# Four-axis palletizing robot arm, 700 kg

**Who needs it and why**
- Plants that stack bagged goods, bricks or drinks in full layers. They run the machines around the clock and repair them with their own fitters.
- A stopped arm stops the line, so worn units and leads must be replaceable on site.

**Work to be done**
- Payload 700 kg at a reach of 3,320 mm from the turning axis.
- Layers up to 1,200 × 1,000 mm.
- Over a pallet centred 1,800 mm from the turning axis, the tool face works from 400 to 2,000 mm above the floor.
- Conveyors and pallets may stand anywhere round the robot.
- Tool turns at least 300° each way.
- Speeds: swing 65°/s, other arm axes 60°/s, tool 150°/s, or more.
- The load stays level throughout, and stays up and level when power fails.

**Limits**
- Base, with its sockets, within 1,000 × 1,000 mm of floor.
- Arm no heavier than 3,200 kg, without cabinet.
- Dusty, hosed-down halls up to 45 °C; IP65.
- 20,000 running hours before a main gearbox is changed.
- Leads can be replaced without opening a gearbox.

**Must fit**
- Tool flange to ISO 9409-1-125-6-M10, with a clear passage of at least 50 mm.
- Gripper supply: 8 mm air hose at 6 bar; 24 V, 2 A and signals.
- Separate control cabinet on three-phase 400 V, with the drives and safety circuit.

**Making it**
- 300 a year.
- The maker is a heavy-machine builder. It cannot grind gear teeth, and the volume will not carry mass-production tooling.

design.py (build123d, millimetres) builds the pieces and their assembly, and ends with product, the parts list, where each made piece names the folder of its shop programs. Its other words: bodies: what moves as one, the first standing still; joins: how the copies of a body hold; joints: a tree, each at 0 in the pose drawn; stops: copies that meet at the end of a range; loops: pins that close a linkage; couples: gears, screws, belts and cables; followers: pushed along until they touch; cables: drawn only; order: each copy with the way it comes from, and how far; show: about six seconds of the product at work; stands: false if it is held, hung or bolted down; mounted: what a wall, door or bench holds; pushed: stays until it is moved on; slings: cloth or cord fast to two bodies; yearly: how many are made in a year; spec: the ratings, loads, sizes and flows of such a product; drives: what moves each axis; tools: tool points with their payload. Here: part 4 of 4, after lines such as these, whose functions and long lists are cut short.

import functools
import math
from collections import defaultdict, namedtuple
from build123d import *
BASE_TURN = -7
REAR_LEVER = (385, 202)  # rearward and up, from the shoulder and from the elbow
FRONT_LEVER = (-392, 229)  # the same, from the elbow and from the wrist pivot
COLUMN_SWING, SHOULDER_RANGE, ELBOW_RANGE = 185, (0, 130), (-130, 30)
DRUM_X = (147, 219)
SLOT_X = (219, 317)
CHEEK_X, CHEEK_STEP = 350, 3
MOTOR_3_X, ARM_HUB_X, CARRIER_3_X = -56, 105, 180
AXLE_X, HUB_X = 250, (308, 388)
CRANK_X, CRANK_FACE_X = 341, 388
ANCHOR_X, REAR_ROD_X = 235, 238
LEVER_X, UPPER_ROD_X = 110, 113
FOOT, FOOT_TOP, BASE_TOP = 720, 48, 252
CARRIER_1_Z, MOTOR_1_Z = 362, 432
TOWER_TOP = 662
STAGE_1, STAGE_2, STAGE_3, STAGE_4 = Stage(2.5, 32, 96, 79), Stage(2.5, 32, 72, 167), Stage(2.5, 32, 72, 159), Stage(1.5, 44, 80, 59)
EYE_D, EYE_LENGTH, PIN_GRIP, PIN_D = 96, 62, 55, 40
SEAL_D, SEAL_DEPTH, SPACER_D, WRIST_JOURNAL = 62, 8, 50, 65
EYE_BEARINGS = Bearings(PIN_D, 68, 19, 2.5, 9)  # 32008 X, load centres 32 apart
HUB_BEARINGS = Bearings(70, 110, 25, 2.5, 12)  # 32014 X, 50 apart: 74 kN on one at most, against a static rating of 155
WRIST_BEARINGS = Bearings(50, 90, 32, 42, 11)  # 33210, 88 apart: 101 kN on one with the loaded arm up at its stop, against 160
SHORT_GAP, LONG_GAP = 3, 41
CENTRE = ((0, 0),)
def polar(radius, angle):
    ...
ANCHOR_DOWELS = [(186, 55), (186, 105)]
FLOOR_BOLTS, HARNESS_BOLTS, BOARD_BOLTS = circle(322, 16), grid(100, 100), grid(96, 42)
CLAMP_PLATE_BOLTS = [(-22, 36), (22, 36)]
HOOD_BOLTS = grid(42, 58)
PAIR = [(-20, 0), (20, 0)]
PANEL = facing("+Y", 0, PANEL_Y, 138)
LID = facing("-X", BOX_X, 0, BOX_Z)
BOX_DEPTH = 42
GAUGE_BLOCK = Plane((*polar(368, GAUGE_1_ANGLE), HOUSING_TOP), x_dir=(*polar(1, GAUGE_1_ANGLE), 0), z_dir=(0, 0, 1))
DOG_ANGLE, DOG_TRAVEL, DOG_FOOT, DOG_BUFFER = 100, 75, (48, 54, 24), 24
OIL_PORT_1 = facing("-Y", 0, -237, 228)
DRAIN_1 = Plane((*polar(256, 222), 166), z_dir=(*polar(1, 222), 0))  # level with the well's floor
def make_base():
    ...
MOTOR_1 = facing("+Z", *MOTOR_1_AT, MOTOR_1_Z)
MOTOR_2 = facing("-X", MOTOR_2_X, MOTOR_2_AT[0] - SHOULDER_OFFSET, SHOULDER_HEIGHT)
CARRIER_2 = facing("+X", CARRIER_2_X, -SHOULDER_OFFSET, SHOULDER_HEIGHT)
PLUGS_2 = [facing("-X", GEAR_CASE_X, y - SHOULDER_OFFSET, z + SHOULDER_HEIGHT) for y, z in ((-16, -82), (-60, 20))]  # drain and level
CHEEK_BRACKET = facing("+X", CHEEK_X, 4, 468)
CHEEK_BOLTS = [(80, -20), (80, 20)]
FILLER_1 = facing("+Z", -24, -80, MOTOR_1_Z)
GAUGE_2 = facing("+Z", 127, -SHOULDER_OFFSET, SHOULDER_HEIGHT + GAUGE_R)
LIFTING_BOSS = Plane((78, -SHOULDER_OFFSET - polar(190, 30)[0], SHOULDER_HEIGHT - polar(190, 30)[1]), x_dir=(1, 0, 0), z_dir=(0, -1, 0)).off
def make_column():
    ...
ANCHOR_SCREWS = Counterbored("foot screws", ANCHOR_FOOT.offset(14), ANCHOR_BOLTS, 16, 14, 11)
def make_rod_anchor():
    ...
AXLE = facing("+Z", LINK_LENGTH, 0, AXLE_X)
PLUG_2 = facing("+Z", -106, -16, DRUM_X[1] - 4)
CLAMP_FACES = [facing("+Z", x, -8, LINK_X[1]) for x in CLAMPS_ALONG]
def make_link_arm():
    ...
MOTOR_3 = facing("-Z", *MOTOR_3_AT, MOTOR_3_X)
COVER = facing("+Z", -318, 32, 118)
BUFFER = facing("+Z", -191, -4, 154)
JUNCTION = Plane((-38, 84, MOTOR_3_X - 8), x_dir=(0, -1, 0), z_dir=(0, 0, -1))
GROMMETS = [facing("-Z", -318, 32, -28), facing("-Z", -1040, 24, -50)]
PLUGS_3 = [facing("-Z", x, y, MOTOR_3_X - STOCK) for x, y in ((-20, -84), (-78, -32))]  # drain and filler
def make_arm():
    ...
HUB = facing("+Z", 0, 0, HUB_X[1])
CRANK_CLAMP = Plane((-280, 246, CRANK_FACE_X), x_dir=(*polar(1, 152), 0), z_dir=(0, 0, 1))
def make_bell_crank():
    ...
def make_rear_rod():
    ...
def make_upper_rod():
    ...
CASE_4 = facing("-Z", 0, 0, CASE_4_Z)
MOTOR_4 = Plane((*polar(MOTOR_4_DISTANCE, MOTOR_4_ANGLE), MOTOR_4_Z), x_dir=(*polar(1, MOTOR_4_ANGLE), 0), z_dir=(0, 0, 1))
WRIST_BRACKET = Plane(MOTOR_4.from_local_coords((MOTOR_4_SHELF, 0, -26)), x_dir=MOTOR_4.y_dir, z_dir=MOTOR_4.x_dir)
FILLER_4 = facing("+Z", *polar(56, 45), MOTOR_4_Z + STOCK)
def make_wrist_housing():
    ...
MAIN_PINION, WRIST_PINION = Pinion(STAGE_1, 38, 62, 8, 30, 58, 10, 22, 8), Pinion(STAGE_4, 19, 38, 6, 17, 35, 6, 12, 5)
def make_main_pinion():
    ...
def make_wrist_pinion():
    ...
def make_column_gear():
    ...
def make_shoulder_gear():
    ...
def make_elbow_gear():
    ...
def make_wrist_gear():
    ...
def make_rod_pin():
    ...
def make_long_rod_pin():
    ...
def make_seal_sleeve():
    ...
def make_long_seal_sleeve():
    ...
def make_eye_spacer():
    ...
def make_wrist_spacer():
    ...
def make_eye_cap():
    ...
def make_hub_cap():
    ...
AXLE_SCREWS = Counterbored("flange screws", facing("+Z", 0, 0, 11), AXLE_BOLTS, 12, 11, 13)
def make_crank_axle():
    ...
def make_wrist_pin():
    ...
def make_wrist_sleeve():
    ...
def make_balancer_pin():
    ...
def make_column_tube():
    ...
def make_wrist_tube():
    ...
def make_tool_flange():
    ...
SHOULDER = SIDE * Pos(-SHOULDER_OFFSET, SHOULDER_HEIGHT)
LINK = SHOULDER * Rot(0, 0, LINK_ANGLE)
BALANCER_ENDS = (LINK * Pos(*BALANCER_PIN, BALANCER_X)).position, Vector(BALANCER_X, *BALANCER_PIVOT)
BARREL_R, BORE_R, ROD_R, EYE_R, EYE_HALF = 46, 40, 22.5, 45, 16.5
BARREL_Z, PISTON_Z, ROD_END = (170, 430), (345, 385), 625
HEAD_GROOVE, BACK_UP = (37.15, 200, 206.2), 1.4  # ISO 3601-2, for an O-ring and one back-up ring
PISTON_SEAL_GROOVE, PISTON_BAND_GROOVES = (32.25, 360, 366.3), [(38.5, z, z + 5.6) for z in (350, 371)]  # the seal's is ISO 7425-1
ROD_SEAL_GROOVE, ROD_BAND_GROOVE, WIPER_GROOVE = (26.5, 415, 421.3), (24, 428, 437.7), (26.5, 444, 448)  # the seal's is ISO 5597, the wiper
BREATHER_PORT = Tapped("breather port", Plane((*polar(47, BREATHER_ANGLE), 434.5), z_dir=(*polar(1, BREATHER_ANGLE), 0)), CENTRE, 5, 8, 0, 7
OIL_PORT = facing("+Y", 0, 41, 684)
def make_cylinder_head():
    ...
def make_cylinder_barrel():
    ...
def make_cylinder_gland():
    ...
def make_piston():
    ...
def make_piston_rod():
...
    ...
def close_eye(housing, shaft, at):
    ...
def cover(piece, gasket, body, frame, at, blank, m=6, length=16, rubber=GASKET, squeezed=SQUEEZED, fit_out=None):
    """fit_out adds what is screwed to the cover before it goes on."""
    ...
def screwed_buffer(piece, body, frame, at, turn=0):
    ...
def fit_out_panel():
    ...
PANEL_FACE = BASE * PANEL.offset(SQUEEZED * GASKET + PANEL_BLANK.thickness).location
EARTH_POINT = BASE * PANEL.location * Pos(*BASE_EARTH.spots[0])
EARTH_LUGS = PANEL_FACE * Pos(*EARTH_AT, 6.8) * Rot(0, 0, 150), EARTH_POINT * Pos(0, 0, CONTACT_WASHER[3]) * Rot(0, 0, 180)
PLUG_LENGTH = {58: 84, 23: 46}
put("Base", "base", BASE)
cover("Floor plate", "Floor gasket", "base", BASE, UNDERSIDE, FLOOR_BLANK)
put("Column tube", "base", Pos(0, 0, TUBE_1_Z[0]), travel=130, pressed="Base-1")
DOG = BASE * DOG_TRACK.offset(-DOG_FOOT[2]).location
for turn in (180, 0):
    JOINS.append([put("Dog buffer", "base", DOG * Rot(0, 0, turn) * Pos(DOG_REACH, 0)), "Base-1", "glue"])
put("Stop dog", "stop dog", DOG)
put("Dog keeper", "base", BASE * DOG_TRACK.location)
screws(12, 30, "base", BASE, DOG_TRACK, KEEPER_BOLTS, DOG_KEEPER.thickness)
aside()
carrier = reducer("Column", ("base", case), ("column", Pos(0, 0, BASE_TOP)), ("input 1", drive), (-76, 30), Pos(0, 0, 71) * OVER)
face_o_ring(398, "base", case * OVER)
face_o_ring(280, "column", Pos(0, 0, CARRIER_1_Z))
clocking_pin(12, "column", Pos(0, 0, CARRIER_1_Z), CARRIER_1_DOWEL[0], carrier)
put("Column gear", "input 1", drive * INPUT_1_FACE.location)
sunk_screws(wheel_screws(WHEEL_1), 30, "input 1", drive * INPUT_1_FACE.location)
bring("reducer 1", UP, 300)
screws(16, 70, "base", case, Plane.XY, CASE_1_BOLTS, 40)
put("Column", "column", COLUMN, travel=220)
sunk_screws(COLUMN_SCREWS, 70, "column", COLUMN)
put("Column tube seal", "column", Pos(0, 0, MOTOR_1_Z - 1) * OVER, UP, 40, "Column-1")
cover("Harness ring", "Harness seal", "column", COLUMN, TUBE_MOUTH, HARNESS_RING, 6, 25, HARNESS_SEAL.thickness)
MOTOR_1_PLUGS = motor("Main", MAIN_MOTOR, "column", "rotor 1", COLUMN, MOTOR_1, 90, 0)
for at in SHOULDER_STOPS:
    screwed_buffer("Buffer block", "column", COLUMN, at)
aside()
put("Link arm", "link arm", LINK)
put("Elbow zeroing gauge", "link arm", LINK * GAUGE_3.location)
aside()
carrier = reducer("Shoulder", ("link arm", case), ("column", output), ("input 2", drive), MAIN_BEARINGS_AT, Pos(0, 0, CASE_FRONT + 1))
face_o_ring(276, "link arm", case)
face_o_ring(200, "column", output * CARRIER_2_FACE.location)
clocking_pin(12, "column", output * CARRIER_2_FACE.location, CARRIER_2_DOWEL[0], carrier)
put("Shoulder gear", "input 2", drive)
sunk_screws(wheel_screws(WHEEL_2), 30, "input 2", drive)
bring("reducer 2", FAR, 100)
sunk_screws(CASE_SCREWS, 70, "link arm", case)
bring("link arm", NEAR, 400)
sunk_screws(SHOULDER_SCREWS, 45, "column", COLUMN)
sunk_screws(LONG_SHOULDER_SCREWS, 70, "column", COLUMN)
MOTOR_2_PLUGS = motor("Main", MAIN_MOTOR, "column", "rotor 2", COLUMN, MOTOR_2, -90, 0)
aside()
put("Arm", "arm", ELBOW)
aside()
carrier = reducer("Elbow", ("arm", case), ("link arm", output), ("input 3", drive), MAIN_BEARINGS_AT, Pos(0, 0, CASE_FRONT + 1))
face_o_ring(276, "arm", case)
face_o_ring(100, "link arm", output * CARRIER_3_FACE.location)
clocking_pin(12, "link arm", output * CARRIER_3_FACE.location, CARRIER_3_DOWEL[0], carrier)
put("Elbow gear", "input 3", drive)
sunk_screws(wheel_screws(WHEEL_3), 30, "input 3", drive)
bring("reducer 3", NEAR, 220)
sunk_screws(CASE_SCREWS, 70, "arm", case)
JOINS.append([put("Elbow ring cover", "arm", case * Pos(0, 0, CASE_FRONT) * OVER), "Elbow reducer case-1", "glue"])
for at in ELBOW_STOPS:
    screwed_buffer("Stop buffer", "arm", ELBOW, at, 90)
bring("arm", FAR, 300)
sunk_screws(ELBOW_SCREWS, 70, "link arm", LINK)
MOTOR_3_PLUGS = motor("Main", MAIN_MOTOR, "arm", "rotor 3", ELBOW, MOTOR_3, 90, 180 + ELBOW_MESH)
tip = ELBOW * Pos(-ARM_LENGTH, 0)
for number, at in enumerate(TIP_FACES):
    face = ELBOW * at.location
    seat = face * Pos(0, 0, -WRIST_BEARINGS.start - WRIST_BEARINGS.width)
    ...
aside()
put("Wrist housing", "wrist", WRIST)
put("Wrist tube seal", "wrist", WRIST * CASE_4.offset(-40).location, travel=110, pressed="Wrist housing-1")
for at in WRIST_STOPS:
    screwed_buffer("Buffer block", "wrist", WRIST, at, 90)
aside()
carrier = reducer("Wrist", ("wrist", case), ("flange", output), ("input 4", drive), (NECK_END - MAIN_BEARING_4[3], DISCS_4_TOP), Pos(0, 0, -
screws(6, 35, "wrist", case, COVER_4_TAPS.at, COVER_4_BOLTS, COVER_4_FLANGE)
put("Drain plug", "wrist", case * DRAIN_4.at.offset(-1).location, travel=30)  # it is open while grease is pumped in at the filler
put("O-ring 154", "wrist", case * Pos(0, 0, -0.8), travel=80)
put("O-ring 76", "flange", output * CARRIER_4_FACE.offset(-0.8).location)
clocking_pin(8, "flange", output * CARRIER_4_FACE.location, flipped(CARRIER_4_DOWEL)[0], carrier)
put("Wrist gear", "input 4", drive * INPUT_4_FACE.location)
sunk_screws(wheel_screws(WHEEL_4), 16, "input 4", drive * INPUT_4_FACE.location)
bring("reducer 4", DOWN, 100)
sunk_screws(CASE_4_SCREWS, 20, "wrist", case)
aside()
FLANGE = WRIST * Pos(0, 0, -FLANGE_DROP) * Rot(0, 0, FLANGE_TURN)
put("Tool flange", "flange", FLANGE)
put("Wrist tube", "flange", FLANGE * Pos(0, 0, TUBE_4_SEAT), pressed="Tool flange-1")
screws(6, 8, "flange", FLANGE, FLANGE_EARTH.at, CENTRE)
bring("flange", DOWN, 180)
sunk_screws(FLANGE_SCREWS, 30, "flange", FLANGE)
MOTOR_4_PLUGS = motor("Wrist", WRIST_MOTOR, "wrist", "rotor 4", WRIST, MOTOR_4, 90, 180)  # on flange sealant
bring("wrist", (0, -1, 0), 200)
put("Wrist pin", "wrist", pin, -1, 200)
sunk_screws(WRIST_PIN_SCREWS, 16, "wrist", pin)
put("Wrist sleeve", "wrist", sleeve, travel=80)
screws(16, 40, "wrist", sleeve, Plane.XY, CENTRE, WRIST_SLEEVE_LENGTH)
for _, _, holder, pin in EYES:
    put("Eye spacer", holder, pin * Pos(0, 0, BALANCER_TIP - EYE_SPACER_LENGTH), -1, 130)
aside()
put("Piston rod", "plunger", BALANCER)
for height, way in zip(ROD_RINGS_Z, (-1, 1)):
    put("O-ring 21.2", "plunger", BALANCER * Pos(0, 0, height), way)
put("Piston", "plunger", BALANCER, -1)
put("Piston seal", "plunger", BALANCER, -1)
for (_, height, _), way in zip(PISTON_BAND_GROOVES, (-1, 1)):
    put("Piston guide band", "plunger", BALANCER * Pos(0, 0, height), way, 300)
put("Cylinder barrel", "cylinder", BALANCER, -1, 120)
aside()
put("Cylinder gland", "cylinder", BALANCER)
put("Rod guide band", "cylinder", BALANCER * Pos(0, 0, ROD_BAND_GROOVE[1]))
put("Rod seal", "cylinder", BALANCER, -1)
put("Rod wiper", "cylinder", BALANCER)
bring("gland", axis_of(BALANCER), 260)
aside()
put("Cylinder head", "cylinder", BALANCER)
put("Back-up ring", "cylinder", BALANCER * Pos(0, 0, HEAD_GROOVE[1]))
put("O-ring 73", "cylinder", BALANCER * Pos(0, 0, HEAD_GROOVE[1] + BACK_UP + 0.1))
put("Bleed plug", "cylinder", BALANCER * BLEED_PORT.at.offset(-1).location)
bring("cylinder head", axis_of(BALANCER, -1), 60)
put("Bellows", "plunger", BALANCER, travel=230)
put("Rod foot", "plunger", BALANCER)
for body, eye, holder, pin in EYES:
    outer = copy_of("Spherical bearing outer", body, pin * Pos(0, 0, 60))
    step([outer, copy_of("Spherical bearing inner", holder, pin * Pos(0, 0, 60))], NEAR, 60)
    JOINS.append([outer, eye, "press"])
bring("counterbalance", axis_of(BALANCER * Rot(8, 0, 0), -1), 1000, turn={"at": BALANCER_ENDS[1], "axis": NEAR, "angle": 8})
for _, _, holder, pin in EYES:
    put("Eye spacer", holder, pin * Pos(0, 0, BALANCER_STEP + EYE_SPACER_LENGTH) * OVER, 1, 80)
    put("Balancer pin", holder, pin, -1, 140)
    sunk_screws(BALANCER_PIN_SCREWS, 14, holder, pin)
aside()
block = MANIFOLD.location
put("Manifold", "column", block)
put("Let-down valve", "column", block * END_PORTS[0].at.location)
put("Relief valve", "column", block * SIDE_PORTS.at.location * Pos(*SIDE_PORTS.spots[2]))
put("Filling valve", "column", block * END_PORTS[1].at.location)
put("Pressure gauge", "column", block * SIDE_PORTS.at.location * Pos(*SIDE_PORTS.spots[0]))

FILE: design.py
HOSE_ENDS = BALANCER * OIL_PORT.location, block * SIDE_PORTS.at.location * Pos(*SIDE_PORTS.spots[1])
put("Hose fitting", "column", HOSE_ENDS[1])
bring("manifold", UP, 300)
sunk_screws(MANIFOLD_SCREWS, 45, "column", block)
for spot in ACCUMULATOR_PORTS.spots:
    put("Accumulator", "column", block * ACCUMULATOR_PORTS.at.location * Pos(*spot), travel=200)
put("Hose elbow", "plunger", HOSE_ENDS[0], travel=14)
put("Breather", "cylinder", BALANCER * BREATHER_PORT.at.location, travel=14)

# levelling linkage
LOWER_EYE, FRONT_EYE = REAR_ROD * Pos(0, 0, REAR_ROD_X), UPPER_ROD * Pos(0, 0, UPPER_ROD_X)
CRANK_EYES = [ELBOW * Pos(*lever, CRANK_X) for lever in (REAR_LEVER, FRONT_LEVER)]
for spot in ANCHOR_DOWELS:
    put("Dowel 12", "column", Pos(*spot, TOWER_TOP - 16), pressed="Column-1")
aside()
put("Rod anchor", "column", ANCHOR)
anchor_pin = rod_pin("column", "Rod anchor-1", LOWER_EYE)
bring("anchor", UP, 40)
sunk_screws(ANCHOR_SCREWS, 40, "column", ANCHOR)
wrist_pin = rod_pin("wrist", "Wrist housing-1", FRONT_EYE)
crank_pins = []
for piece, place, eye, pin, crank_eye, gap in (("Rear rod", REAR_ROD, LOWER_EYE, anchor_pin, CRANK_EYES[0], LONG_GAP), ("Upper rod", UPPER_ROD, FRONT_EYE, wrist_pin, CRANK_EYES[1], SHORT_GAP)):
    aside()
    rod = piece.lower(), put(piece, piece.lower(), place)
    crank_pins.append(rod_pin(*rod, crank_eye, gap))
    bring(piece.lower(), NEAR, 200)
    close_eye(rod, pin, eye)
put("Crank axle", "link arm", LINK * AXLE.location, travel=120)
sunk_screws(AXLE_SCREWS, 30, "link arm", LINK * AXLE.location)
crank = "crank", put("Bell crank", "crank", ELBOW, travel=140)
hub = ELBOW * Pos(0, 0, HUB_X[0])
put("Hub seal", "crank", hub * Pos(0, 0, 0.5), travel=100, pressed=crank[1])
bearing_pair("Hub", HUB_BEARINGS, crank, ("link arm", "Crank axle-1"), hub)
put("Hub cap", "crank", ELBOW * HUB.location, pressed=crank[1])
for pin, eye in zip(crank_pins, CRANK_EYES):
    close_eye(crank, pin, eye)

# board, connectors and covers
floor = BASE * LID.offset(-BOX_DEPTH).location
step([copy_of("Board post", "base", floor * Pos(*spot)) for spot in BOARD_BOLTS], axis_of(floor), 60)
BOARD_PLACE = floor * Pos(0, 0, BOARD_POST)
for piece, turn in (("Triple cable grip", 0), ("Twin cable grip", 180)):
    put(piece, "base", floor * Rot(0, 0, turn) * Pos(GRIP_X, 0, -18), travel=80, pressed="Base-1")
put("Resolver board", "base", BOARD_PLACE)
screws(3, 6, "base", BOARD_PLACE, Plane.XY, BOARD_BOLTS, BOARD.thickness)
cover("Board lid", "Lid gasket", "base", BASE, LID, LID_BLANK)
cover("Connector panel", "Panel gasket", "base", BASE, PANEL, PANEL_BLANK, fit_out=fit_out_panel)
put("Contact washer", "base", EARTH_POINT)
put("Earth lug", "base", EARTH_LUGS[1])
screws(8, 16, "base", EARTH_LUGS[1], Plane.XY, CENTRE, LUG_SHEET)
cover("Arm cover", "Cover gasket", "arm", ELBOW, COVER, COVER_BLANK, squeezed=FOAM_SQUEEZED)

# conduit fittings
CHEEK_GROMMET = CHEEK_BRACKET.offset(SLOT_X[1] - CHEEK_X).location * Rot(0, 180, 0)
put("Conduit grommet", "column", CHEEK_GROMMET, travel=16, pressed="Column-1")
put("Conduit bracket", "column", CHEEK_BRACKET.location * Pos(-HOOD_SETBACK, 0) * Rot(0, 0, 180))
screws(8, 16, "column", COLUMN, CHEEK_BRACKET, CHEEK_BOLTS, BRACKET_SHEET)
HOODS = CHEEK_BRACKET.offset(BRACKET_SHEET).location, ELBOW * JUNCTION.location
for piece, body, hood, way in zip(("Conduit hood", "Junction box"), ("column", "arm"), HOODS, ((0, 1, 0), FAR)):
    put(piece, body, hood, way, 30)
    screws(6, 25, body, hood, HOOD_SCREWS.at, HOOD_BOLTS, room=80)
BOX_GROMMET = HOODS[1] * BOX_OUTLET.location
put("Conduit grommet", "arm", BOX_GROMMET, travel=16, pressed="Junction box-1")
CLAMPS = []
for piece, body, frame, at, turn in (("Link", "link arm", LINK, CLAMP_FACES[0], 18), ("Link", "link arm", LINK, CLAMP_FACES[1], -4), ("Crank", "crank", ELBOW, CRANK_CLAMP, -12)):
    put(f"{piece} clamp plate", body, frame * at.location)
    screws(8, 20, body, frame, at, CLAMP_PLATE_BOLTS, LINK_PLATE.thickness)
    clamp = frame * at.offset(LINK_PLATE.thickness).location * Rot(0, 0, turn)
    put("Conduit clamp", body, clamp)
    CLAMPS.append(clamp * Pos(0, 0, CLAMP_HEIGHT))
for at in GROMMETS:
    put("Grommet", "arm", ELBOW * at.location, pressed="Arm-1")

# bracket on the wrist, buffers, gauges and plugs
nose = WRIST * Plane(WRIST_BRACKET.origin + (0, 0, TOOL_BRACKET_DROP), x_dir=UP, z_dir=WRIST_BRACKET.z_dir).location
shelf = nose * leg_plane(TOOL_BRACKET).location
put("Tool bracket", "wrist", nose)
screws(6, 16, "wrist", WRIST, WRIST_BRACKET, PAIR, TOOL_SHEET)
COUPLINGS = [shelf * Pos(*spot) * OVER * Rot(0, 0, turn) for spot, turn in zip(COUPLINGS_AT, (-50, -15))]
for spot, place, above, below in zip(COUPLINGS_AT, COUPLINGS, ("Air coupling", "Tool socket"), ("Hose tail", "Coupling nut")):
    put(above, "wrist", place)
    put(below, "wrist", shelf * Pos(*spot, TOOL_SHEET))
screwed_buffer("Buffer block", "arm", ELBOW, BUFFER)
aside()
put("Gauge block", "base", BASE * GAUGE_BLOCK.location)
put("Long zeroing gauge", "base", BASE * GAUGE_BLOCK.location * GAUGE_1.at.location)
bring("gauge block", Plane(BASE * GAUGE_BLOCK.location).x_dir, 200)
sunk_screws(GAUGE_BLOCK_SCREWS, 45, "base", BASE * GAUGE_BLOCK.location)
put("Zeroing gauge", "column", GAUGE_2.location)
put("Blanking plug", "column", LIFTING_BOSS.location, travel=30)
put("Oil plug", "column", FILLER_1.location, travel=500)
put("Oil plug", "link arm", LINK * PLUG_2.location, travel=30)  # it drains with the link arm back, and fills with the link arm flat
for body, frame, at in (("base", BASE, OIL_PORT_1), ("base", BASE, DRAIN_1.offset(-17)), *[("column", COLUMN, at) for at in PLUGS_2],
                        *[("arm", ELBOW, at) for at in PLUGS_3], ("wrist", WRIST, FILLER_4)):
    put("Taper plug", body, frame * at.offset(-1).location, travel=30)


def copies(piece, shape):
    return [place * shape for place in PLACES[piece]]


# ================================================================ cables
def run(body, frame, *points):
    return [(body, (frame * Pos(*point)).position) for point in points]


def cable(d, finish, *runs, bend=3.3):
    """A cable round the corners of its runs, each bent at a radius of bend x d where there is room."""
    bodies, points = zip(*sum(runs, []))
    ways, spans = zip(*[((b - a).normalized(), (b - a).length) for a, b in zip(points, points[1:])])
    wanted = [0, *[bend * d * math.tan(math.radians(a.get_angle(b)) / 2) for a, b in zip(ways, ways[1:])], 0]
    shares = [min(span / (a + b), 1) for span, a, b in zip(spans, wanted, wanted[1:])]
    through = [[bodies[0], points[0], ways[0]]]
    for k in range(1, len(ways)):
        reach = wanted[k] * min(shares[k - 1:k + 1])
        through += [[bodies[k], points[k] - ways[k - 1] * reach, ways[k - 1]], [bodies[k], points[k] + ways[k] * reach, ways[k]]]
    through.append([bodies[-1], points[-1], ways[-1]])
    return {"d": d, "finish": finish, "through": through[:1] + [b for a, b in zip(through, through[1:]) if (b[1] - a[1]).length > 1]}


def up_the_tube(lead, height, top):
    x, y = polar(LEAD_RING_R, lead.angle)
    return run("base", COLUMN, (x, y, height)) + run("column", COLUMN, (x, y, MOTOR_1_Z - 10), (x, y, top))


def from_panel(lead, socket, height, side, front, top):
    """From a socket, in a loose loop past the column tube's mouth and back, and up the tube"""
    x, _ = polar(LEAD_RING_R, lead.angle)
    return (run("base", PANEL_FACE, (*socket, -16 if socket in POWER_SOCKETS_AT else -10), (*socket, -70)) + run("base", BASE, (socket[0], 300, height))
            + run("base", COLUMN, (side, 90, height), (side, front, height), (x, front, height)) + up_the_tube(lead, height, top))


def from_board(socket, height):
    """From a socket round the board's end into the cable room"""
    x, y = BOARD_SOCKETS[socket]
    side = math.copysign(1, x)
    return run("base", BOARD_PLACE, (73 * side, y, 4), (GRIP_X * side, y, 4), (GRIP_X * side, y, -34)) + run("base", BASE, (-230, 90 * side, height), (-190, 88 * side, height))


def resolver_loop(lead, socket, height, top):
    """From the board, in a loose loop on the far side of the cable room, and up the tube"""
    x, _ = polar(LEAD_RING_R, lead.angle)
    first, front, side, level = ((-150, 100), -100, -85, height) if BOARD_SOCKETS[socket][0] > 0 else ((-170, -90), -160, -60, height - 20)
    loop = [(*first, height), *[(*spot, level) for spot in ((side - 55, front), (side, front), (side, 130), (x, 130))]]
    return from_board(socket, height) + run("base", COLUMN, *loop) + up_the_tube(lead, level, top)


def to_plug(body, plug, straight):
    return run(body, plug, (0, 0, straight), (0, 0, 0))


def in_grommet(body, place, lead, *heights):
    return run(body, place, *[(-lead.in_conduit[0], lead.in_conduit[1], z) for z in heights])


def to_hood(lead, height):
    return run("column", COLUMN, (100, min(polar(LEAD_RING_R, lead.angle)[1], 16), height)) + in_grommet("column", CHEEK_GROMMET, lead, 70, -75)


def through_arm(lead, drop, out):
    """From the junction box in at one grommet, along the arm's hollow, out at the other and past the wrist's pivot"""
    (x0, y0, _), (x1, y1, _) = (at.origin for at in GROMMETS)
    lift = -lead.in_arm[1]
    return (in_grommet("arm", BOX_GROMMET, lead, -30, drop)
            + run("arm", ELBOW, (x0 + 80, y0 + lift, -70), (x0, y0 + lift, -70), (x0, y0 + lift, 38), (-640, 44 + lift, 18), (x1, y1 + lift, 3), (x1, y1 + lift, -out), (-1200, y1 + lift, -out))
            + run("wrist", WRIST, (-out, 300, 100)))


def round_motor_4(plug, out, height):
    """Low behind the motor, clear of the arm when that points down, and up to a plug"""
    return run("wrist", WRIST, (-out, 130, height), (30, 70, height)) + to_plug("wrist", plug, 46)


def to_coupling(place, straight):
    return to_plug("wrist", place * COUPLING_INLET.location, straight)


POWER, SIGNAL = "#1e1f21 rubber", "#2b2d30 rubber"
(POWER_1, POWER_2, POWER_3, POWER_4), (RESOLVER_1, RESOLVER_2, RESOLVER_3, RESOLVER_4) = POWER_LEADS, RESOLVER_LEADS
SLACK = [(480, -300, 465), (455, -385, 555)]  # 780 of conduit between the hood and the first clamp, which come 720 apart
BOW = [(420, 190, 1675), (420, 300, 1760), (420, 275, 1880)]  # round the crank's hub
CONDUIT = cable(CONDUIT_D, "black plastic",
                run("column", HOODS[0], (-24, 0, HOOD_ENTRY), (-80, 0, HOOD_ENTRY)), run("column", COLUMN, *SLACK),
                run("link arm", CLAMPS[0], (-150, 0, 0), (70, 0, 0)), run("link arm", CLAMPS[1], (-90, 0, 0), (50, 0, 0)), run("link arm", COLUMN, *BOW),
                run("crank", CLAMPS[2], (-50, 0, 0), (65, 0, 0), (150, 0, -130)), run("arm", COLUMN, (165, 25, 2110)),
                run("arm", HOODS[1], (-126, 0, HOOD_ENTRY), (-24, 0, HOOD_ENTRY)), bend=3.1)
put("Conduit protector", "link arm", Edge.make_line(*BOW[1:]).location_at(0.56), travel=20)
# The DN 8 hose for 400 bar leaves along the cylinder, passes under its eye and sweeps round behind the far cheek, at a radius of 100 or more
HOSE_START = HOSE_ENDS[0] * HOSE_OUTLET.location
HOSE = {"d": 16, "finish": "black rubber", "through": [["plunger", HOSE_START.position, axis_of(HOSE_START)], ["column", (236, 378, 456), (-0.7, 0.7, 0)],
                                                       ["column", (95, 444, 452), FAR], ["column", (HOSE_ENDS[1] * Pos(0, 0, 22)).position, axis_of(HOSE_ENDS[1], -1)]]}
CABLES = [
    cable(POWER_1.d, POWER, from_panel(POWER_1, POWER_SOCKETS_AT[0], 55, 135, -160, 636), run("column", COLUMN, (-25, -135, 636), (-404, -135, 636)), to_plug("column", MOTOR_1_PLUGS[0], 60)),
    cable(POWER_2.d, POWER, from_panel(POWER_2, POWER_SOCKETS_AT[1], 90, 135, -160, 815), run("column", COLUMN, (-256, -46, 815)), to_plug("column", MOTOR_2_PLUGS[0], 60)),
    cable(POWER_3.d, POWER, from_panel(POWER_3, POWER_SOCKETS_AT[2], 73, 135, -160, 502), to_hood(POWER_3, 502)),
    cable(POWER_4.d, POWER, from_panel(POWER_4, WRIST_SOCKET_AT, 92, 105, -135, 476), to_hood(POWER_4, 476)),
    cable(RESOLVER_1.d, SIGNAL, resolver_loop(RESOLVER_1, "J2", 98, 540), run("column", COLUMN, (-50, 9, 580), (-50, -112, 600), (-330, -112, 612)), to_plug("column", MOTOR_1_PLUGS[1], 24)),
    cable(RESOLVER_2.d, SIGNAL, resolver_loop(RESOLVER_2, "J3", 88, 661), run("column", COLUMN, (-54, -118, 661)), to_plug("column", MOTOR_2_PLUGS[1], 26)),
    cable(RESOLVER_3.d, SIGNAL, resolver_loop(RESOLVER_3, "J4", 88, 466), to_hood(RESOLVER_3, 466)),
    cable(RESOLVER_4.d, SIGNAL, resolver_loop(RESOLVER_4, "J5", 98, 486), to_hood(RESOLVER_4, 486)),
    cable(6, SIGNAL, from_board("J1", 108), run("base", BASE, (-150, 110, 106), (-140, 300, 106)), run("base", PANEL_FACE, (*DATA_SOCKET_AT, -70), (*DATA_SOCKET_AT, -10))),
    CONDUIT,
    cable(POWER_3.d, POWER, in_grommet("arm", BOX_GROMMET, POWER_3, -30, 70), run("arm", ELBOW, (-150, -16, -170)), to_plug("arm", MOTOR_3_PLUGS[0], 80)),
    cable(RESOLVER_3.d, SIGNAL, in_grommet("arm", BOX_GROMMET, RESOLVER_3, -30, 46), run("arm", ELBOW, (-12, 8, -170), (-76, 113, -200)), to_plug("arm", MOTOR_3_PLUGS[1], 34)),
    cable(POWER_4.d, POWER, through_arm(POWER_4, 34, 100), round_motor_4(MOTOR_4_PLUGS[0], 100, 66)),
    cable(RESOLVER_4.d, SIGNAL, through_arm(RESOLVER_4, 48, 112), round_motor_4(MOTOR_4_PLUGS[1], 112, 80)),
    HOSE,
    cable(5, "green plastic", run("base", PANEL_FACE, (POWER_SOCKETS_AT[2][0] - 18, 0, -16), (POWER_SOCKETS_AT[2][0] - 18, 0, -40), (*EARTH_AT, -40), (*EARTH_AT, -12))),
    cable(AIR_HOSE.d, SIGNAL, from_panel(AIR_HOSE, AIR_INLET_AT, 74, 105, -135, 472), to_hood(AIR_HOSE, 466)),
    cable(TOOL_LEAD.d, SIGNAL, from_panel(TOOL_LEAD, TOOL_INLET_AT, 56, 105, -135, 476), to_hood(TOOL_LEAD, 476)),
    cable(AIR_HOSE.d, SIGNAL, through_arm(AIR_HOSE, 40, 124), run("wrist", WRIST, (-150, 130, 40)), to_coupling(COUPLINGS[0], 30)),
    cable(TOOL_LEAD.d, SIGNAL, through_arm(TOOL_LEAD, 42, 136), run("wrist", WRIST, (-166, 134, 40), (-262, 10, 40)), to_coupling(COUPLINGS[1], 30)),
    cable(7, "green plastic", to_plug("base", EARTH_LUGS[0] * LUG_MOUTH.location, 50)[::-1], to_plug("base", EARTH_LUGS[1] * LUG_MOUTH.location, 46)),
]

if __name__ == "__main__":
    assembly = Compound(children=[
        *copies("Base", make_base()),  # Base
        *copies("Column", make_column()),  # Column
        *copies("Link arm", make_link_arm()),  # Link arm
        *copies("Arm", make_arm()),  # Arm
        *copies("Wrist housing", make_wrist_housing()),  # Wrist housing
        *copies("Bell crank", make_bell_crank()),  # Bell crank
        *copies("Rod anchor", make_rod_anchor()),  # Rod anchor
        *copies("Rear rod", make_rear_rod()),  # Rear rod
        *copies("Upper rod", make_upper_rod()),  # Upper rod
        *copies("Main pinion", make_main_pinion()),  # Main pinion
        *copies("Wrist pinion", make_wrist_pinion()),  # Wrist pinion
        *copies("Column gear", make_column_gear()),  # Column gear
        *copies("Shoulder gear", make_shoulder_gear()),  # Shoulder gear
        *copies("Elbow gear", make_elbow_gear()),  # Elbow gear
        *copies("Wrist gear", make_wrist_gear()),  # Wrist gear
        *copies("Rod pin", make_rod_pin()),  # Rod pin
        *copies("Long rod pin", make_long_rod_pin()),  # Long rod pin
        *copies("Seal sleeve", make_seal_sleeve()),  # Seal sleeve
        *copies("Long seal sleeve", make_long_seal_sleeve()),  # Long seal sleeve
        *copies("Eye spacer", make_eye_spacer()),  # Eye spacer
        *copies("Wrist spacer", make_wrist_spacer()),  # Wrist spacer
        *copies("Column tube", make_column_tube()),  # Column tube
        *copies("Wrist tube", make_wrist_tube()),  # Wrist tube
        *copies("Eye cap", make_eye_cap()),  # Eye cap
        *copies("Hub cap", make_hub_cap()),  # Hub cap
        *copies("Crank axle", make_crank_axle()),  # Crank axle
        *copies("Wrist pin", make_wrist_pin()),  # Wrist pin
        *copies("Wrist sleeve", make_wrist_sleeve()),  # Wrist sleeve
        *copies("Balancer pin", make_balancer_pin()),  # Balancer pin
        *copies("Tool flange", make_tool_flange()),  # Tool flange
        *copies("Cylinder head", make_cylinder_head()),  # Cylinder head
        *copies("Cylinder barrel", make_cylinder_barrel()),  # Cylinder barrel
        *copies("Cylinder gland", make_cylinder_gland()),  # Cylinder gland
        *copies("Piston", make_piston()),  # Piston
        *copies("Piston rod", make_piston_rod()),  # Piston rod
        *copies("Rod foot", make_rod_foot()),  # Rod foot
        *copies("Manifold", make_manifold()),  # Manifold
        *copies("Gauge block", make_gauge_block()),  # Gauge block
        *copies("Stop dog", make_stop_dog()),  # Stop dog
        *copies("Dog keeper", make_dog_keeper()),  # Dog keeper
        *copies("Connector panel", make_connector_panel()),  # Connector panel
        *copies("Board lid", make_board_lid()),  # Board lid
        *copies("Arm cover", make_arm_cover()),  # Arm cover
        *copies("Elbow ring cover", make_elbow_ring_cover()),  # Elbow ring cover
        *copies("Panel gasket", make_panel_gasket()),  # Panel gasket
        *copies("Lid gasket", make_lid_gasket()),  # Lid gasket
        *copies("Cover gasket", make_cover_gasket()),  # Cover gasket
        *copies("Floor plate", make_floor_plate()),  # Floor plate
        *copies("Floor gasket", make_floor_gasket()),  # Floor gasket
        *copies("Harness ring", make_harness_ring()),  # Harness ring
        *copies("Harness seal", make_harness_seal()),  # Harness seal
        *copies("Triple cable grip", make_triple_cable_grip()),  # Triple cable grip
        *copies("Twin cable grip", make_twin_cable_grip()),  # Twin cable grip
        *copies("Link clamp plate", make_link_clamp_plate()),  # Link clamp plate
        *copies("Crank clamp plate", make_crank_clamp_plate()),  # Crank clamp plate
        *copies("Conduit bracket", make_conduit_bracket()),  # Conduit bracket
        *copies("Tool bracket", make_tool_bracket()),  # Tool bracket
        *copies("Resolver board", make_resolver_board()),  # Resolver board
        *copies("Main motor housing", motor_housing(MAIN_MOTOR)),  # Main motor housing
        *copies("Main motor rotor", motor_rotor(MAIN_MOTOR)),  # Main motor rotor
        *copies("Main motor winding", plain_ring(*MAIN_MOTOR.winding)),  # Main motor winding
        *copies("Main motor brake", plain_ring(*MAIN_MOTOR.brake, 0.6)),  # Main motor brake
        *copies("Main motor resolver", plain_ring(*MAIN_MOTOR.resolver, 0.6)),  # Main motor resolver
        *copies("Main motor front bearing", plain_ring(*MAIN_MOTOR.front_bearing, 0.06)),  # Main motor front bearing
        *copies("Main motor rear bearing", plain_ring(*MAIN_MOTOR.rear_bearing, 0.06)),  # Main motor rear bearing
        *copies("Main key", make_key(MAIN_PINION)),  # Main key
        *copies("Wrist motor housing", motor_housing(WRIST_MOTOR)),  # Wrist motor housing
        *copies("Wrist motor rotor", motor_rotor(WRIST_MOTOR)),  # Wrist motor rotor
        *copies("Wrist motor winding", plain_ring(*WRIST_MOTOR.winding)),  # Wrist motor winding
        *copies("Wrist motor brake", plain_ring(*WRIST_MOTOR.brake, 0.6)),  # Wrist motor brake
        *copies("Wrist motor resolver", plain_ring(*WRIST_MOTOR.resolver, 0.6)),  # Wrist motor resolver
        *copies("Wrist motor front bearing", plain_ring(*WRIST_MOTOR.front_bearing, 0.06)),  # Wrist motor front bearing
        *copies("Wrist motor rear bearing", plain_ring(*WRIST_MOTOR.rear_bearing, 0.06)),  # Wrist motor rear bearing
        *copies("Wrist key", make_key(WRIST_PINION)),  # Wrist key
        *copies("Column reducer case", make_reducer_1_case()),  # Column reducer case
        *copies("Column reducer carrier", make_reducer_1_carrier()),  # Column reducer carrier
        *copies("Column reducer input", make_reducer_1_input()),  # Column reducer input
        *copies("Column reducer bearing", plain_ring(290, 340, 0, 25, 0.06)),  # Column reducer bearing
        *copies("Column reducer seal", lip_seal(290, 340, 14)),  # Column reducer seal
        *copies("Shoulder reducer case", main_reducer_case(closed=True)),  # Shoulder reducer case
        *copies("Shoulder reducer carrier", make_shoulder_reducer_carrier()),  # Shoulder reducer carrier
        *copies("Shoulder reducer input", make_main_reducer_input()),  # Shoulder reducer input
        *copies("Shoulder reducer bearing", plain_ring(*MAIN_BEARING, 0.06)),  # Shoulder reducer bearing
        *copies("Shoulder reducer seal", lip_seal(*MAIN_BEARING[:2], 12)),  # Shoulder reducer seal
        *copies("Elbow reducer case", main_reducer_case(closed=False)),  # Elbow reducer case
        *copies("Elbow reducer carrier", make_elbow_reducer_carrier()),  # Elbow reducer carrier
        *copies("Elbow reducer input", make_main_reducer_input()),  # Elbow reducer input
        *copies("Elbow reducer bearing", plain_ring(*MAIN_BEARING, 0.06)),  # Elbow reducer bearing
        *copies("Elbow reducer seal", lip_seal(*MAIN_BEARING[:2], 12)),  # Elbow reducer seal
        *copies("Wrist reducer case", make_reducer_4_case()),  # Wrist reducer case
        *copies("Wrist reducer cover", make_reducer_4_cover()),  # Wrist reducer cover
        *copies("Wrist reducer carrier", make_reducer_4_carrier()),  # Wrist reducer carrier
        *copies("Wrist reducer input", make_reducer_4_input()),  # Wrist reducer input
        *copies("Wrist reducer bearing", plain_ring(*MAIN_BEARING_4, 0.06)),  # Wrist reducer bearing
        *copies("Wrist reducer seal", lip_seal(112, 124, 8)),  # Wrist reducer seal
        *copies("Pivot bearing cone", bearing_cone(*EYE_BEARINGS[:3])),  # Pivot bearing cone
        *copies("Pivot bearing cup", bearing_cup(*EYE_BEARINGS[:3])),  # Pivot bearing cup
        *copies("Hub bearing cone", bearing_cone(*HUB_BEARINGS[:3])),  # Hub bearing cone
        *copies("Hub bearing cup", bearing_cup(*HUB_BEARINGS[:3])),  # Hub bearing cup
        *copies("Wrist bearing cone", bearing_cone(*WRIST_BEARINGS[:3])),  # Wrist bearing cone
        *copies("Wrist bearing cup", bearing_cup(*WRIST_BEARINGS[:3])),  # Wrist bearing cup
        *copies("Spherical bearing inner", make_spherical_inner()),  # Spherical bearing inner
        *copies("Spherical bearing outer", make_spherical_outer()),  # Spherical bearing outer
        *copies("Pivot seal", lip_seal(*LIP_SEALS["Pivot seal"])),  # Pivot seal
        *copies("Wrist pivot seal", lip_seal(*LIP_SEALS["Wrist pivot seal"])),  # Wrist pivot seal
        *copies("Hub seal", lip_seal(*LIP_SEALS["Hub seal"])),  # Hub seal
        *copies("Column tube seal", lip_seal(*LIP_SEALS["Column tube seal"])),  # Column tube seal
        *copies("Wrist tube seal", lip_seal(*LIP_SEALS["Wrist tube seal"])),  # Wrist tube seal
        *copies("O-ring 398", o_ring(398)),  # O-ring 398
        *copies("O-ring 280", o_ring(280)),  # O-ring 280
        *copies("O-ring 276", o_ring(276)),  # O-ring 276
        *copies("O-ring 200", o_ring(200)),  # O-ring 200
        *copies("O-ring 100", o_ring(100)),  # O-ring 100
        *copies("O-ring 154", o_ring(154, 2)),  # O-ring 154
        *copies("O-ring 76", o_ring(76, 2)),  # O-ring 76
        *copies("O-ring 64", o_ring(64.4, 2)),  # O-ring 64
        *copies("O-ring 21.2", o_ring(21.2, 2.65)),  # O-ring 21.2
        *copies("O-ring 73", make_head_o_ring()),  # O-ring 73
        *copies("Piston seal", sliding_seal(PISTON_SEAL_GROOVE, BORE_R)),  # Piston seal
        *copies("Rod seal", sliding_seal(ROD_SEAL_GROOVE, ROD_R)),  # Rod seal
        *copies("Rod wiper", sliding_seal(WIPER_GROOVE, ROD_R)),  # Rod wiper
        *copies("Back-up ring", split_ring((HEAD_GROOVE[0], 0, BACK_UP + 0.1), BORE_R)),  # Back-up ring
        *copies("Piston guide band", split_ring(PISTON_BAND_GROOVES[0], BORE_R - 0.03)),  # Piston guide band
        *copies("Rod guide band", split_ring(ROD_BAND_GROOVE, ROD_R + 0.03)),  # Rod guide band
        *copies("Breather", make_breather()),  # Breather
        *copies("Pivot circlip", circlip(71, 59, EYE_BEARINGS.gap)),  # Pivot circlip
        *copies("Hub circlip", circlip(112.3, 104, HUB_BEARINGS.gap)),  # Hub circlip
        *copies("Pivot shim", plain_ring(EYE_BEARINGS.bore, SPACER_D, 0, EYE_BEARINGS.gap, 0.15)),  # Pivot shim
        *copies("Hub shim", plain_ring(HUB_BEARINGS.bore, 85, 0, HUB_BEARINGS.gap, 0.15)),  # Hub shim
        *copies("Pivot locknut", locknut(PIN_D, 58, 50, 11)),  # Pivot locknut
        *copies("Hub locknut", locknut(70, 92, 85, 14)),  # Hub locknut
        *copies("Oil plug", make_oil_plug()),  # Oil plug
        *copies("Taper plug", flush_plug(16, 10)),  # Taper plug
        *copies("Drain plug", flush_plug(10, 8)),  # Drain plug
        *copies("Blanking plug", make_blanking_plug()),  # Blanking plug
        *copies("Zeroing gauge", zeroing_gauge(17)),  # Zeroing gauge
        *copies("Elbow zeroing gauge", zeroing_gauge(65)),  # Elbow zeroing gauge
        *copies("Long zeroing gauge", make_long_zeroing_gauge()),  # Long zeroing gauge
        *copies("Filling valve", make_filling_valve()),  # Filling valve
        *copies("Relief valve", make_relief_valve()),  # Relief valve
        *copies("Let-down valve", make_let_down_valve()),  # Let-down valve
        *copies("Bleed plug", flush_plug(10, 8)),  # Bleed plug
        *copies("Hose fitting", make_hose_fitting()),  # Hose fitting
        *copies("Hose elbow", make_hose_elbow()),  # Hose elbow
        *copies("Pressure gauge", make_pressure_gauge()),  # Pressure gauge
        *copies("Accumulator", make_accumulator()),  # Accumulator
        *copies("Bellows", make_bellows()),  # Bellows
        *copies("Air coupling", angled_coupling(AIR_HOSE)),  # Air coupling
        *copies("Tool socket", angled_coupling(TOOL_LEAD)),  # Tool socket
        *copies("Air inlet", make_air_inlet()),  # Air inlet
        *copies("Hose tail", make_hose_tail()),  # Hose tail
        *copies("Power socket", make_power_socket()),  # Power socket
        *copies("Data socket", make_data_socket()),  # Data socket
        *copies("Wrist power socket", make_data_socket()),  # Wrist power socket
        *copies("Tool inlet", make_data_socket()),  # Tool inlet
        *copies("Conduit clamp", make_conduit_clamp()),  # Conduit clamp
        *copies("Conduit protector", make_conduit_protector()),  # Conduit protector
        *copies("Grommet", make_grommet()),  # Grommet
        *copies("Conduit grommet", make_conduit_grommet()),  # Conduit grommet
        *copies("Buffer block", make_buffer_block()),  # Buffer block
        *copies("Stop buffer", make_buffer_block()),  # Stop buffer
        *copies("Dog buffer", make_dog_buffer()),  # Dog buffer
        *copies("Board post", make_board_post()),  # Board post
        *copies("Conduit hood", conduit_hood(straight=False)),  # Conduit hood
        *copies("Junction box", conduit_hood(straight=True)),  # Junction box
        *copies("Power plug", motor_plug(58, PLUG_LENGTH[58], POWER_LEADS[0].d)),  # Power plug
        *copies("Small plug", motor_plug(23, PLUG_LENGTH[23], 9)),  # Small plug
        *copies("Coupling nut", hex_nut(16, 24, 8)),  # Coupling nut
        *copies("Earth nut", hex_nut(8, 13, 6.8)),  # Earth nut
        *copies("Earth lug", make_earth_lug()),  # Earth lug
        *copies("Contact washer", plain_ring(*CONTACT_WASHER)),  # Contact washer
        *copies("Set screw M8", set_screw(8, 8)),  # Set screw M8
        *copies("Set screw M5", set_screw(5, 6)),  # Set screw M5
        *copies("Diamond pin 12", diamond_pin(*DIAMOND_PINS["Diamond pin 12"])),  # Diamond pin 12
        *copies("Diamond pin 8", diamond_pin(*DIAMOND_PINS["Diamond pin 8"])),  # Diamond pin 8
        *copies("Dowel 12", dowel(12, 30)),  # Dowel 12
        *copies("Screw M16x70", cap_screw(16, 70)),  # Screw M16x70
        *copies("Screw M16x45", cap_screw(16, 45)),  # Screw M16x45
        *copies("Screw M16x40", cap_screw(16, 40)),  # Screw M16x40
        *copies("Screw M12x70", cap_screw(12, 70)),  # Screw M12x70
        *copies("Screw M12x30", cap_screw(12, 30)),  # Screw M12x30
        *copies("Screw M12x25", cap_screw(12, 25)),  # Screw M12x25
        *copies("Screw M8x45", cap_screw(8, 45)),  # Screw M8x45
        *copies("Screw M8x30", cap_screw(8, 30)),  # Screw M8x30
        *copies("Screw M8x25", cap_screw(8, 25)),  # Screw M8x25
        *copies("Screw M8x20", cap_screw(8, 20)),  # Screw M8x20
        *copies("Screw M8x16", cap_screw(8, 16)),  # Screw M8x16
        *copies("Screw M6x35", cap_screw(6, 35)),  # Screw M6x35
        *copies("Screw M6x25", cap_screw(6, 25)),  # Screw M6x25
        *copies("Screw M6x20", cap_screw(6, 20)),  # Screw M6x20
        *copies("Screw M6x16", cap_screw(6, 16)),  # Screw M6x16
        *copies("Screw M6x14", cap_screw(6, 14)),  # Screw M6x14
        *copies("Screw M6x8", cap_screw(6, 8)),  # Screw M6x8
        *copies("Screw M5x16", cap_screw(5, 16)),  # Screw M5x16
        *copies("Screw M4x10", cap_screw(4, 10)),  # Screw M4x10
        *copies("Screw M3x6", cap_screw(3, 6)),  # Screw M3x6
    ])


def hinge(name, on, moves, place, axis=NEAR, **more):
    return {"name": name, "type": "hinge", "on": on, "moves": moves, "at": place.position, "axis": axis, **more}


def geared(number, joint, stage, kind, pinion_copy, sense=1, output="carrier"):
    """The reducer's input follows the joint, and the rotor follows the input."""
    return [{"follows": f"input {number}", "drive": joint, "ratio": sense * stage.reducer, "between": [f"{kind} reducer input-1", f"{kind} reducer {output}-1"], "unit": True},
            {"follows": f"rotor {number}", "drive": f"input {number}", "ratio": -stage.wheel / stage.pinion, "between": [pinion_copy, f"{kind} gear-1"]}]


def drive_of(joint, kind, copy, ratio, speed, gearing=math.inf):
    """Torques at the joint: the motor's, times the ratio, at 85% efficiency, or the gearing's rating if that is less.
    The peak, within the reducers' shock rating, is kept for emergency stops."""
    rated, peak = {"Main": (48, 150), "Wrist": (5, 16)}[kind]
    return {"joint": joint, "by": [f"{kind} motor housing-{copy}", f"{kind} motor rotor-{copy}"], "rated": min(int(0.85 * ratio * rated), gearing),
            "peak": min(int(0.85 * ratio * peak), 32000), "speed": speed, "brake": True}


def overall(stage):
    return stage.reducer * stage.wheel / stage.pinion


product = {
    "name": "Four-axis palletizing robot, 700 kg",
    "yearly": 300,
    "pieces": PIECES,

    "bodies": BODIES,
    "joins": JOINS,
    # The controller also keeps the arm between 20 degrees above level and 125 below, and the tool off the floor. So the elbow reaches -10 only with the
    # shoulder past -10, and +150 only with it short of -25; the whole range stands here at one place of the shoulder
    # Column, shoulder and elbow meet a buffer 2 degrees beyond each end of their ranges, and the arm meets the wrist's 21 degrees above level.
    # The buffers bear the standing load (26 MPa at most) and a blow at jogging speed, after which they are renewed. From working speed the cabinet's
    # two-channel limit monitor brakes each axis before it reaches them
    "joints": [
        hinge("column", "base", "column", Pos(0, 0, BASE_TOP), UP, range=[BASE_TURN - COLUMN_SWING, BASE_TURN + COLUMN_SWING]),
        hinge("shoulder", "column", "link arm", SHOULDER * Pos(0, 0, DRUM_X[0]), range=SHOULDER_RANGE),
        hinge("elbow", "link arm", "arm", ELBOW * Pos(0, 0, ARM_HUB_X), range=ELBOW_RANGE, after={"shoulder": 110}),
        hinge("wrist pivot", "arm", "wrist", tip),
        hinge("flange", "wrist", "flange", WRIST * CASE_4.location, UP, range=[-350, 350]),
        hinge("crank", "link arm", "crank", hub * Pos(0, 0, 36)),
        hinge("rear rod", "column", "rear rod", LOWER_EYE * Pos(0, 0, 27)),
        hinge("upper rod", "crank", "upper rod", CRANK_EYES[1] * Pos(0, 0, 27)),
        hinge("balancer pivot", "column", "plunger", Pos(BALANCER_ENDS[1])),
        {"name": "balancer stroke", "type": "slide", "on": "plunger", "moves": "cylinder", "at": (BALANCER * Pos(0, 0, PISTON_Z[1])).position, "axis": axis_of(BALANCER), "range": [-19, 113]},
        {"name": "stop dog", "type": "slide", "on": "base", "moves": "stop dog", "at": DOG.position, "axis": Plane(DOG).x_dir, "range": [-DOG_TRAVEL, DOG_TRAVEL]},
        hinge("input 1", "column", "input 1", Pos(0, 0, BASE_TOP), UP),
        hinge("rotor 1", "column", "rotor 1", MOTOR_1.location, UP),
        hinge("input 2", "column", "input 2", CARRIER_2.offset(50).location),
        hinge("rotor 2", "column", "rotor 2", MOTOR_2.location),
        hinge("input 3", "arm", "input 3", ELBOW * Pos(0, 0, ARM_HUB_X)),
        hinge("rotor 3", "arm", "rotor 3", ELBOW * MOTOR_3.location),
        hinge("input 4", "wrist", "input 4", WRIST * CASE_4.location, UP),
        hinge("rotor 4", "wrist", "rotor 4", WRIST * MOTOR_4.location, UP),
    ],
    "stops": [{"joint": "stop dog", "at": at, "between": ["Stop dog-1", buffer]} for at, buffer in ((-DOG_TRAVEL, "Dog buffer-1"), (DOG_TRAVEL, "Dog buffer-2"))],
    "followers": [{"joint": "stop dog", "between": ["Stop dog-1", "Column-1"], "pushed": True}],
    "loops": [
        {"between": ["rear rod", "crank"], "at": (CRANK_EYES[0] * Pos(0, 0, 27)).position, "axis": NEAR},
        {"between": ["upper rod", "wrist"], "at": (FRONT_EYE * Pos(0, 0, 27)).position, "axis": NEAR},
        {"between": ["cylinder", "link arm"], "at": BALANCER_ENDS[0], "axis": NEAR},
    ],
    "couples": [
        *geared(1, "column", STAGE_1, "Column", "Main pinion-1"),
        *geared(2, "shoulder", STAGE_2, "Shoulder", "Main pinion-2", -1, "case"),
        *geared(3, "elbow", STAGE_3, "Elbow", "Main pinion-3", -1),
        *geared(4, "flange", STAGE_4, "Wrist", "Wrist pinion-1"),
    ],
    # Weight and payload ask up to 10.8 kN m of the elbow, and 12.8 of the shoulder once the counterbalance has taken its share (20.3 at most):
    # 74% and 84% of what the motors give, but 1.5 and 1.8 times the reducers' rating.
    # In work the controller limits both to 17.5 kN m, and the flange to 1.2: the reducers' start and stop ratings.
    "drives": [
        drive_of("column", "Main", 1, overall(STAGE_1), 76),
        drive_of("shoulder", "Main", 2, overall(STAGE_2), 76, MAIN_REDUCER_TORQUE),
        drive_of("elbow", "Main", 3, overall(STAGE_3), 67, MAIN_REDUCER_TORQUE),
        drive_of("flange", "Wrist", 1, overall(STAGE_4), 168),
    ],
    "tools": [{"on": "Tool flange-1", "at": FLANGE.position, "payload_kg": 700}],
    "slings": [["Bellows-1", "plunger", "cylinder"]],  # it folds between the two, but stops nothing
    # The cabinet, with the four servo drives and the stop circuit, stands apart; its stop button cuts the drives and the brake rail.
    # Rails: motors 3 x 400 V from the drives. The main motors give 1.2 N m an ampere: 40 A rated (27.7 kVA) and 125 A peak, with 345 V of back EMF at the
    #        shoulder's 4,750 rpm. Each has its own 150 A socket and plug, and a sleeved loom of 4 x 10 mm2 single cores and a brake pair.
    #        Motor 4: 4 A (12 A peak) on 4 x 1 mm2, by the wrist power socket. Brakes: 24 V, 5 A in all, by the motors' sockets.
    #        Resolver board 24 V, 0.5 A, with RS-485, by the data socket. Its lamp is for service, with the lid off.
    #        Gripper: 24 V, 2 A and six signals by the tool inlet; air at 6 bar by the air inlet.
    #        Protective earth: a core in each motor cable, and cable 16 to the panel's M8 stud, whose two nuts take the cabinet's bond
    #        and the 16 mm2 strap (21) to the earth screw in the base's bare iron.
    # Cables 1 to 4 carry the phases, earth and brake of motors 1 to 4; 5 to 8 their resolvers and thermistors to J2 to J5; 9 joins J1 to the data socket.
    # 17 is the gripper's air hose and 18 its lead; 15 is the counterbalance's hose.
    # Each lead lies in a loose loop in the base, so that over 1.1 m of it share the column's twist: 180 degrees a metre at most.
    # 3, 4, 7, 8, 17 and 18 run on unbroken through the conduit (10), with no terminals: as 11 and 12 to motor 3, 13 and 14 to motor 4, and 19 and 20 to the
    # wrist's bracket. They are drawn in with their contacts crimped on, which then clip into the plugs' inserts.
    "cables": CABLES,
    "order": STEPS[0],
    "show": [
        {"move": {"shoulder": 70, "elbow": -25}, "seconds": 1.3},
        {"move": {"shoulder": 40, "elbow": -30}, "seconds": 0.8},
        {"move": {"column": 100, "flange": -180, "shoulder": 50, "elbow": -45}, "seconds": 1.6},
        {"move": {"shoulder": 90, "elbow": -40}, "seconds": 1.0},
        {"move": {"shoulder": 45, "elbow": -35}, "seconds": 0.9},
        {"move": {"column": 0, "flange": 0, "shoulder": 0, "elbow": 0}, "seconds": 1.6},
    ],
    "stands": False,
    "mounted": ["Base-1"],
    # At 20 C the accumulators are charged to 215 bar, and the oil to 255 with the link arm upright, which leaves 0.88 l in reserve.
    # A fast stroke to flat gives 315 bar, and 357 at 55 C
    "spec": {"grams": 2850000, "volts": 400, "ip": 65, "mates": [["Tool flange-1", "PCD 125"]],
             "loads": [{"on": "Tool flange-1", "newtons": 6870, "way": DOWN, "at": FLANGE.position}, {"in": "Cylinder barrel-1", "bar": 380}],
             "flows": [{"of": "hydraulic oil", "bar": 380, "in": (HOSE_ENDS[0] * Pos(0, 0, 18)).position, "out": (BALANCER * Pos(0, 0, 280)).position, "bore": 7}]},
}
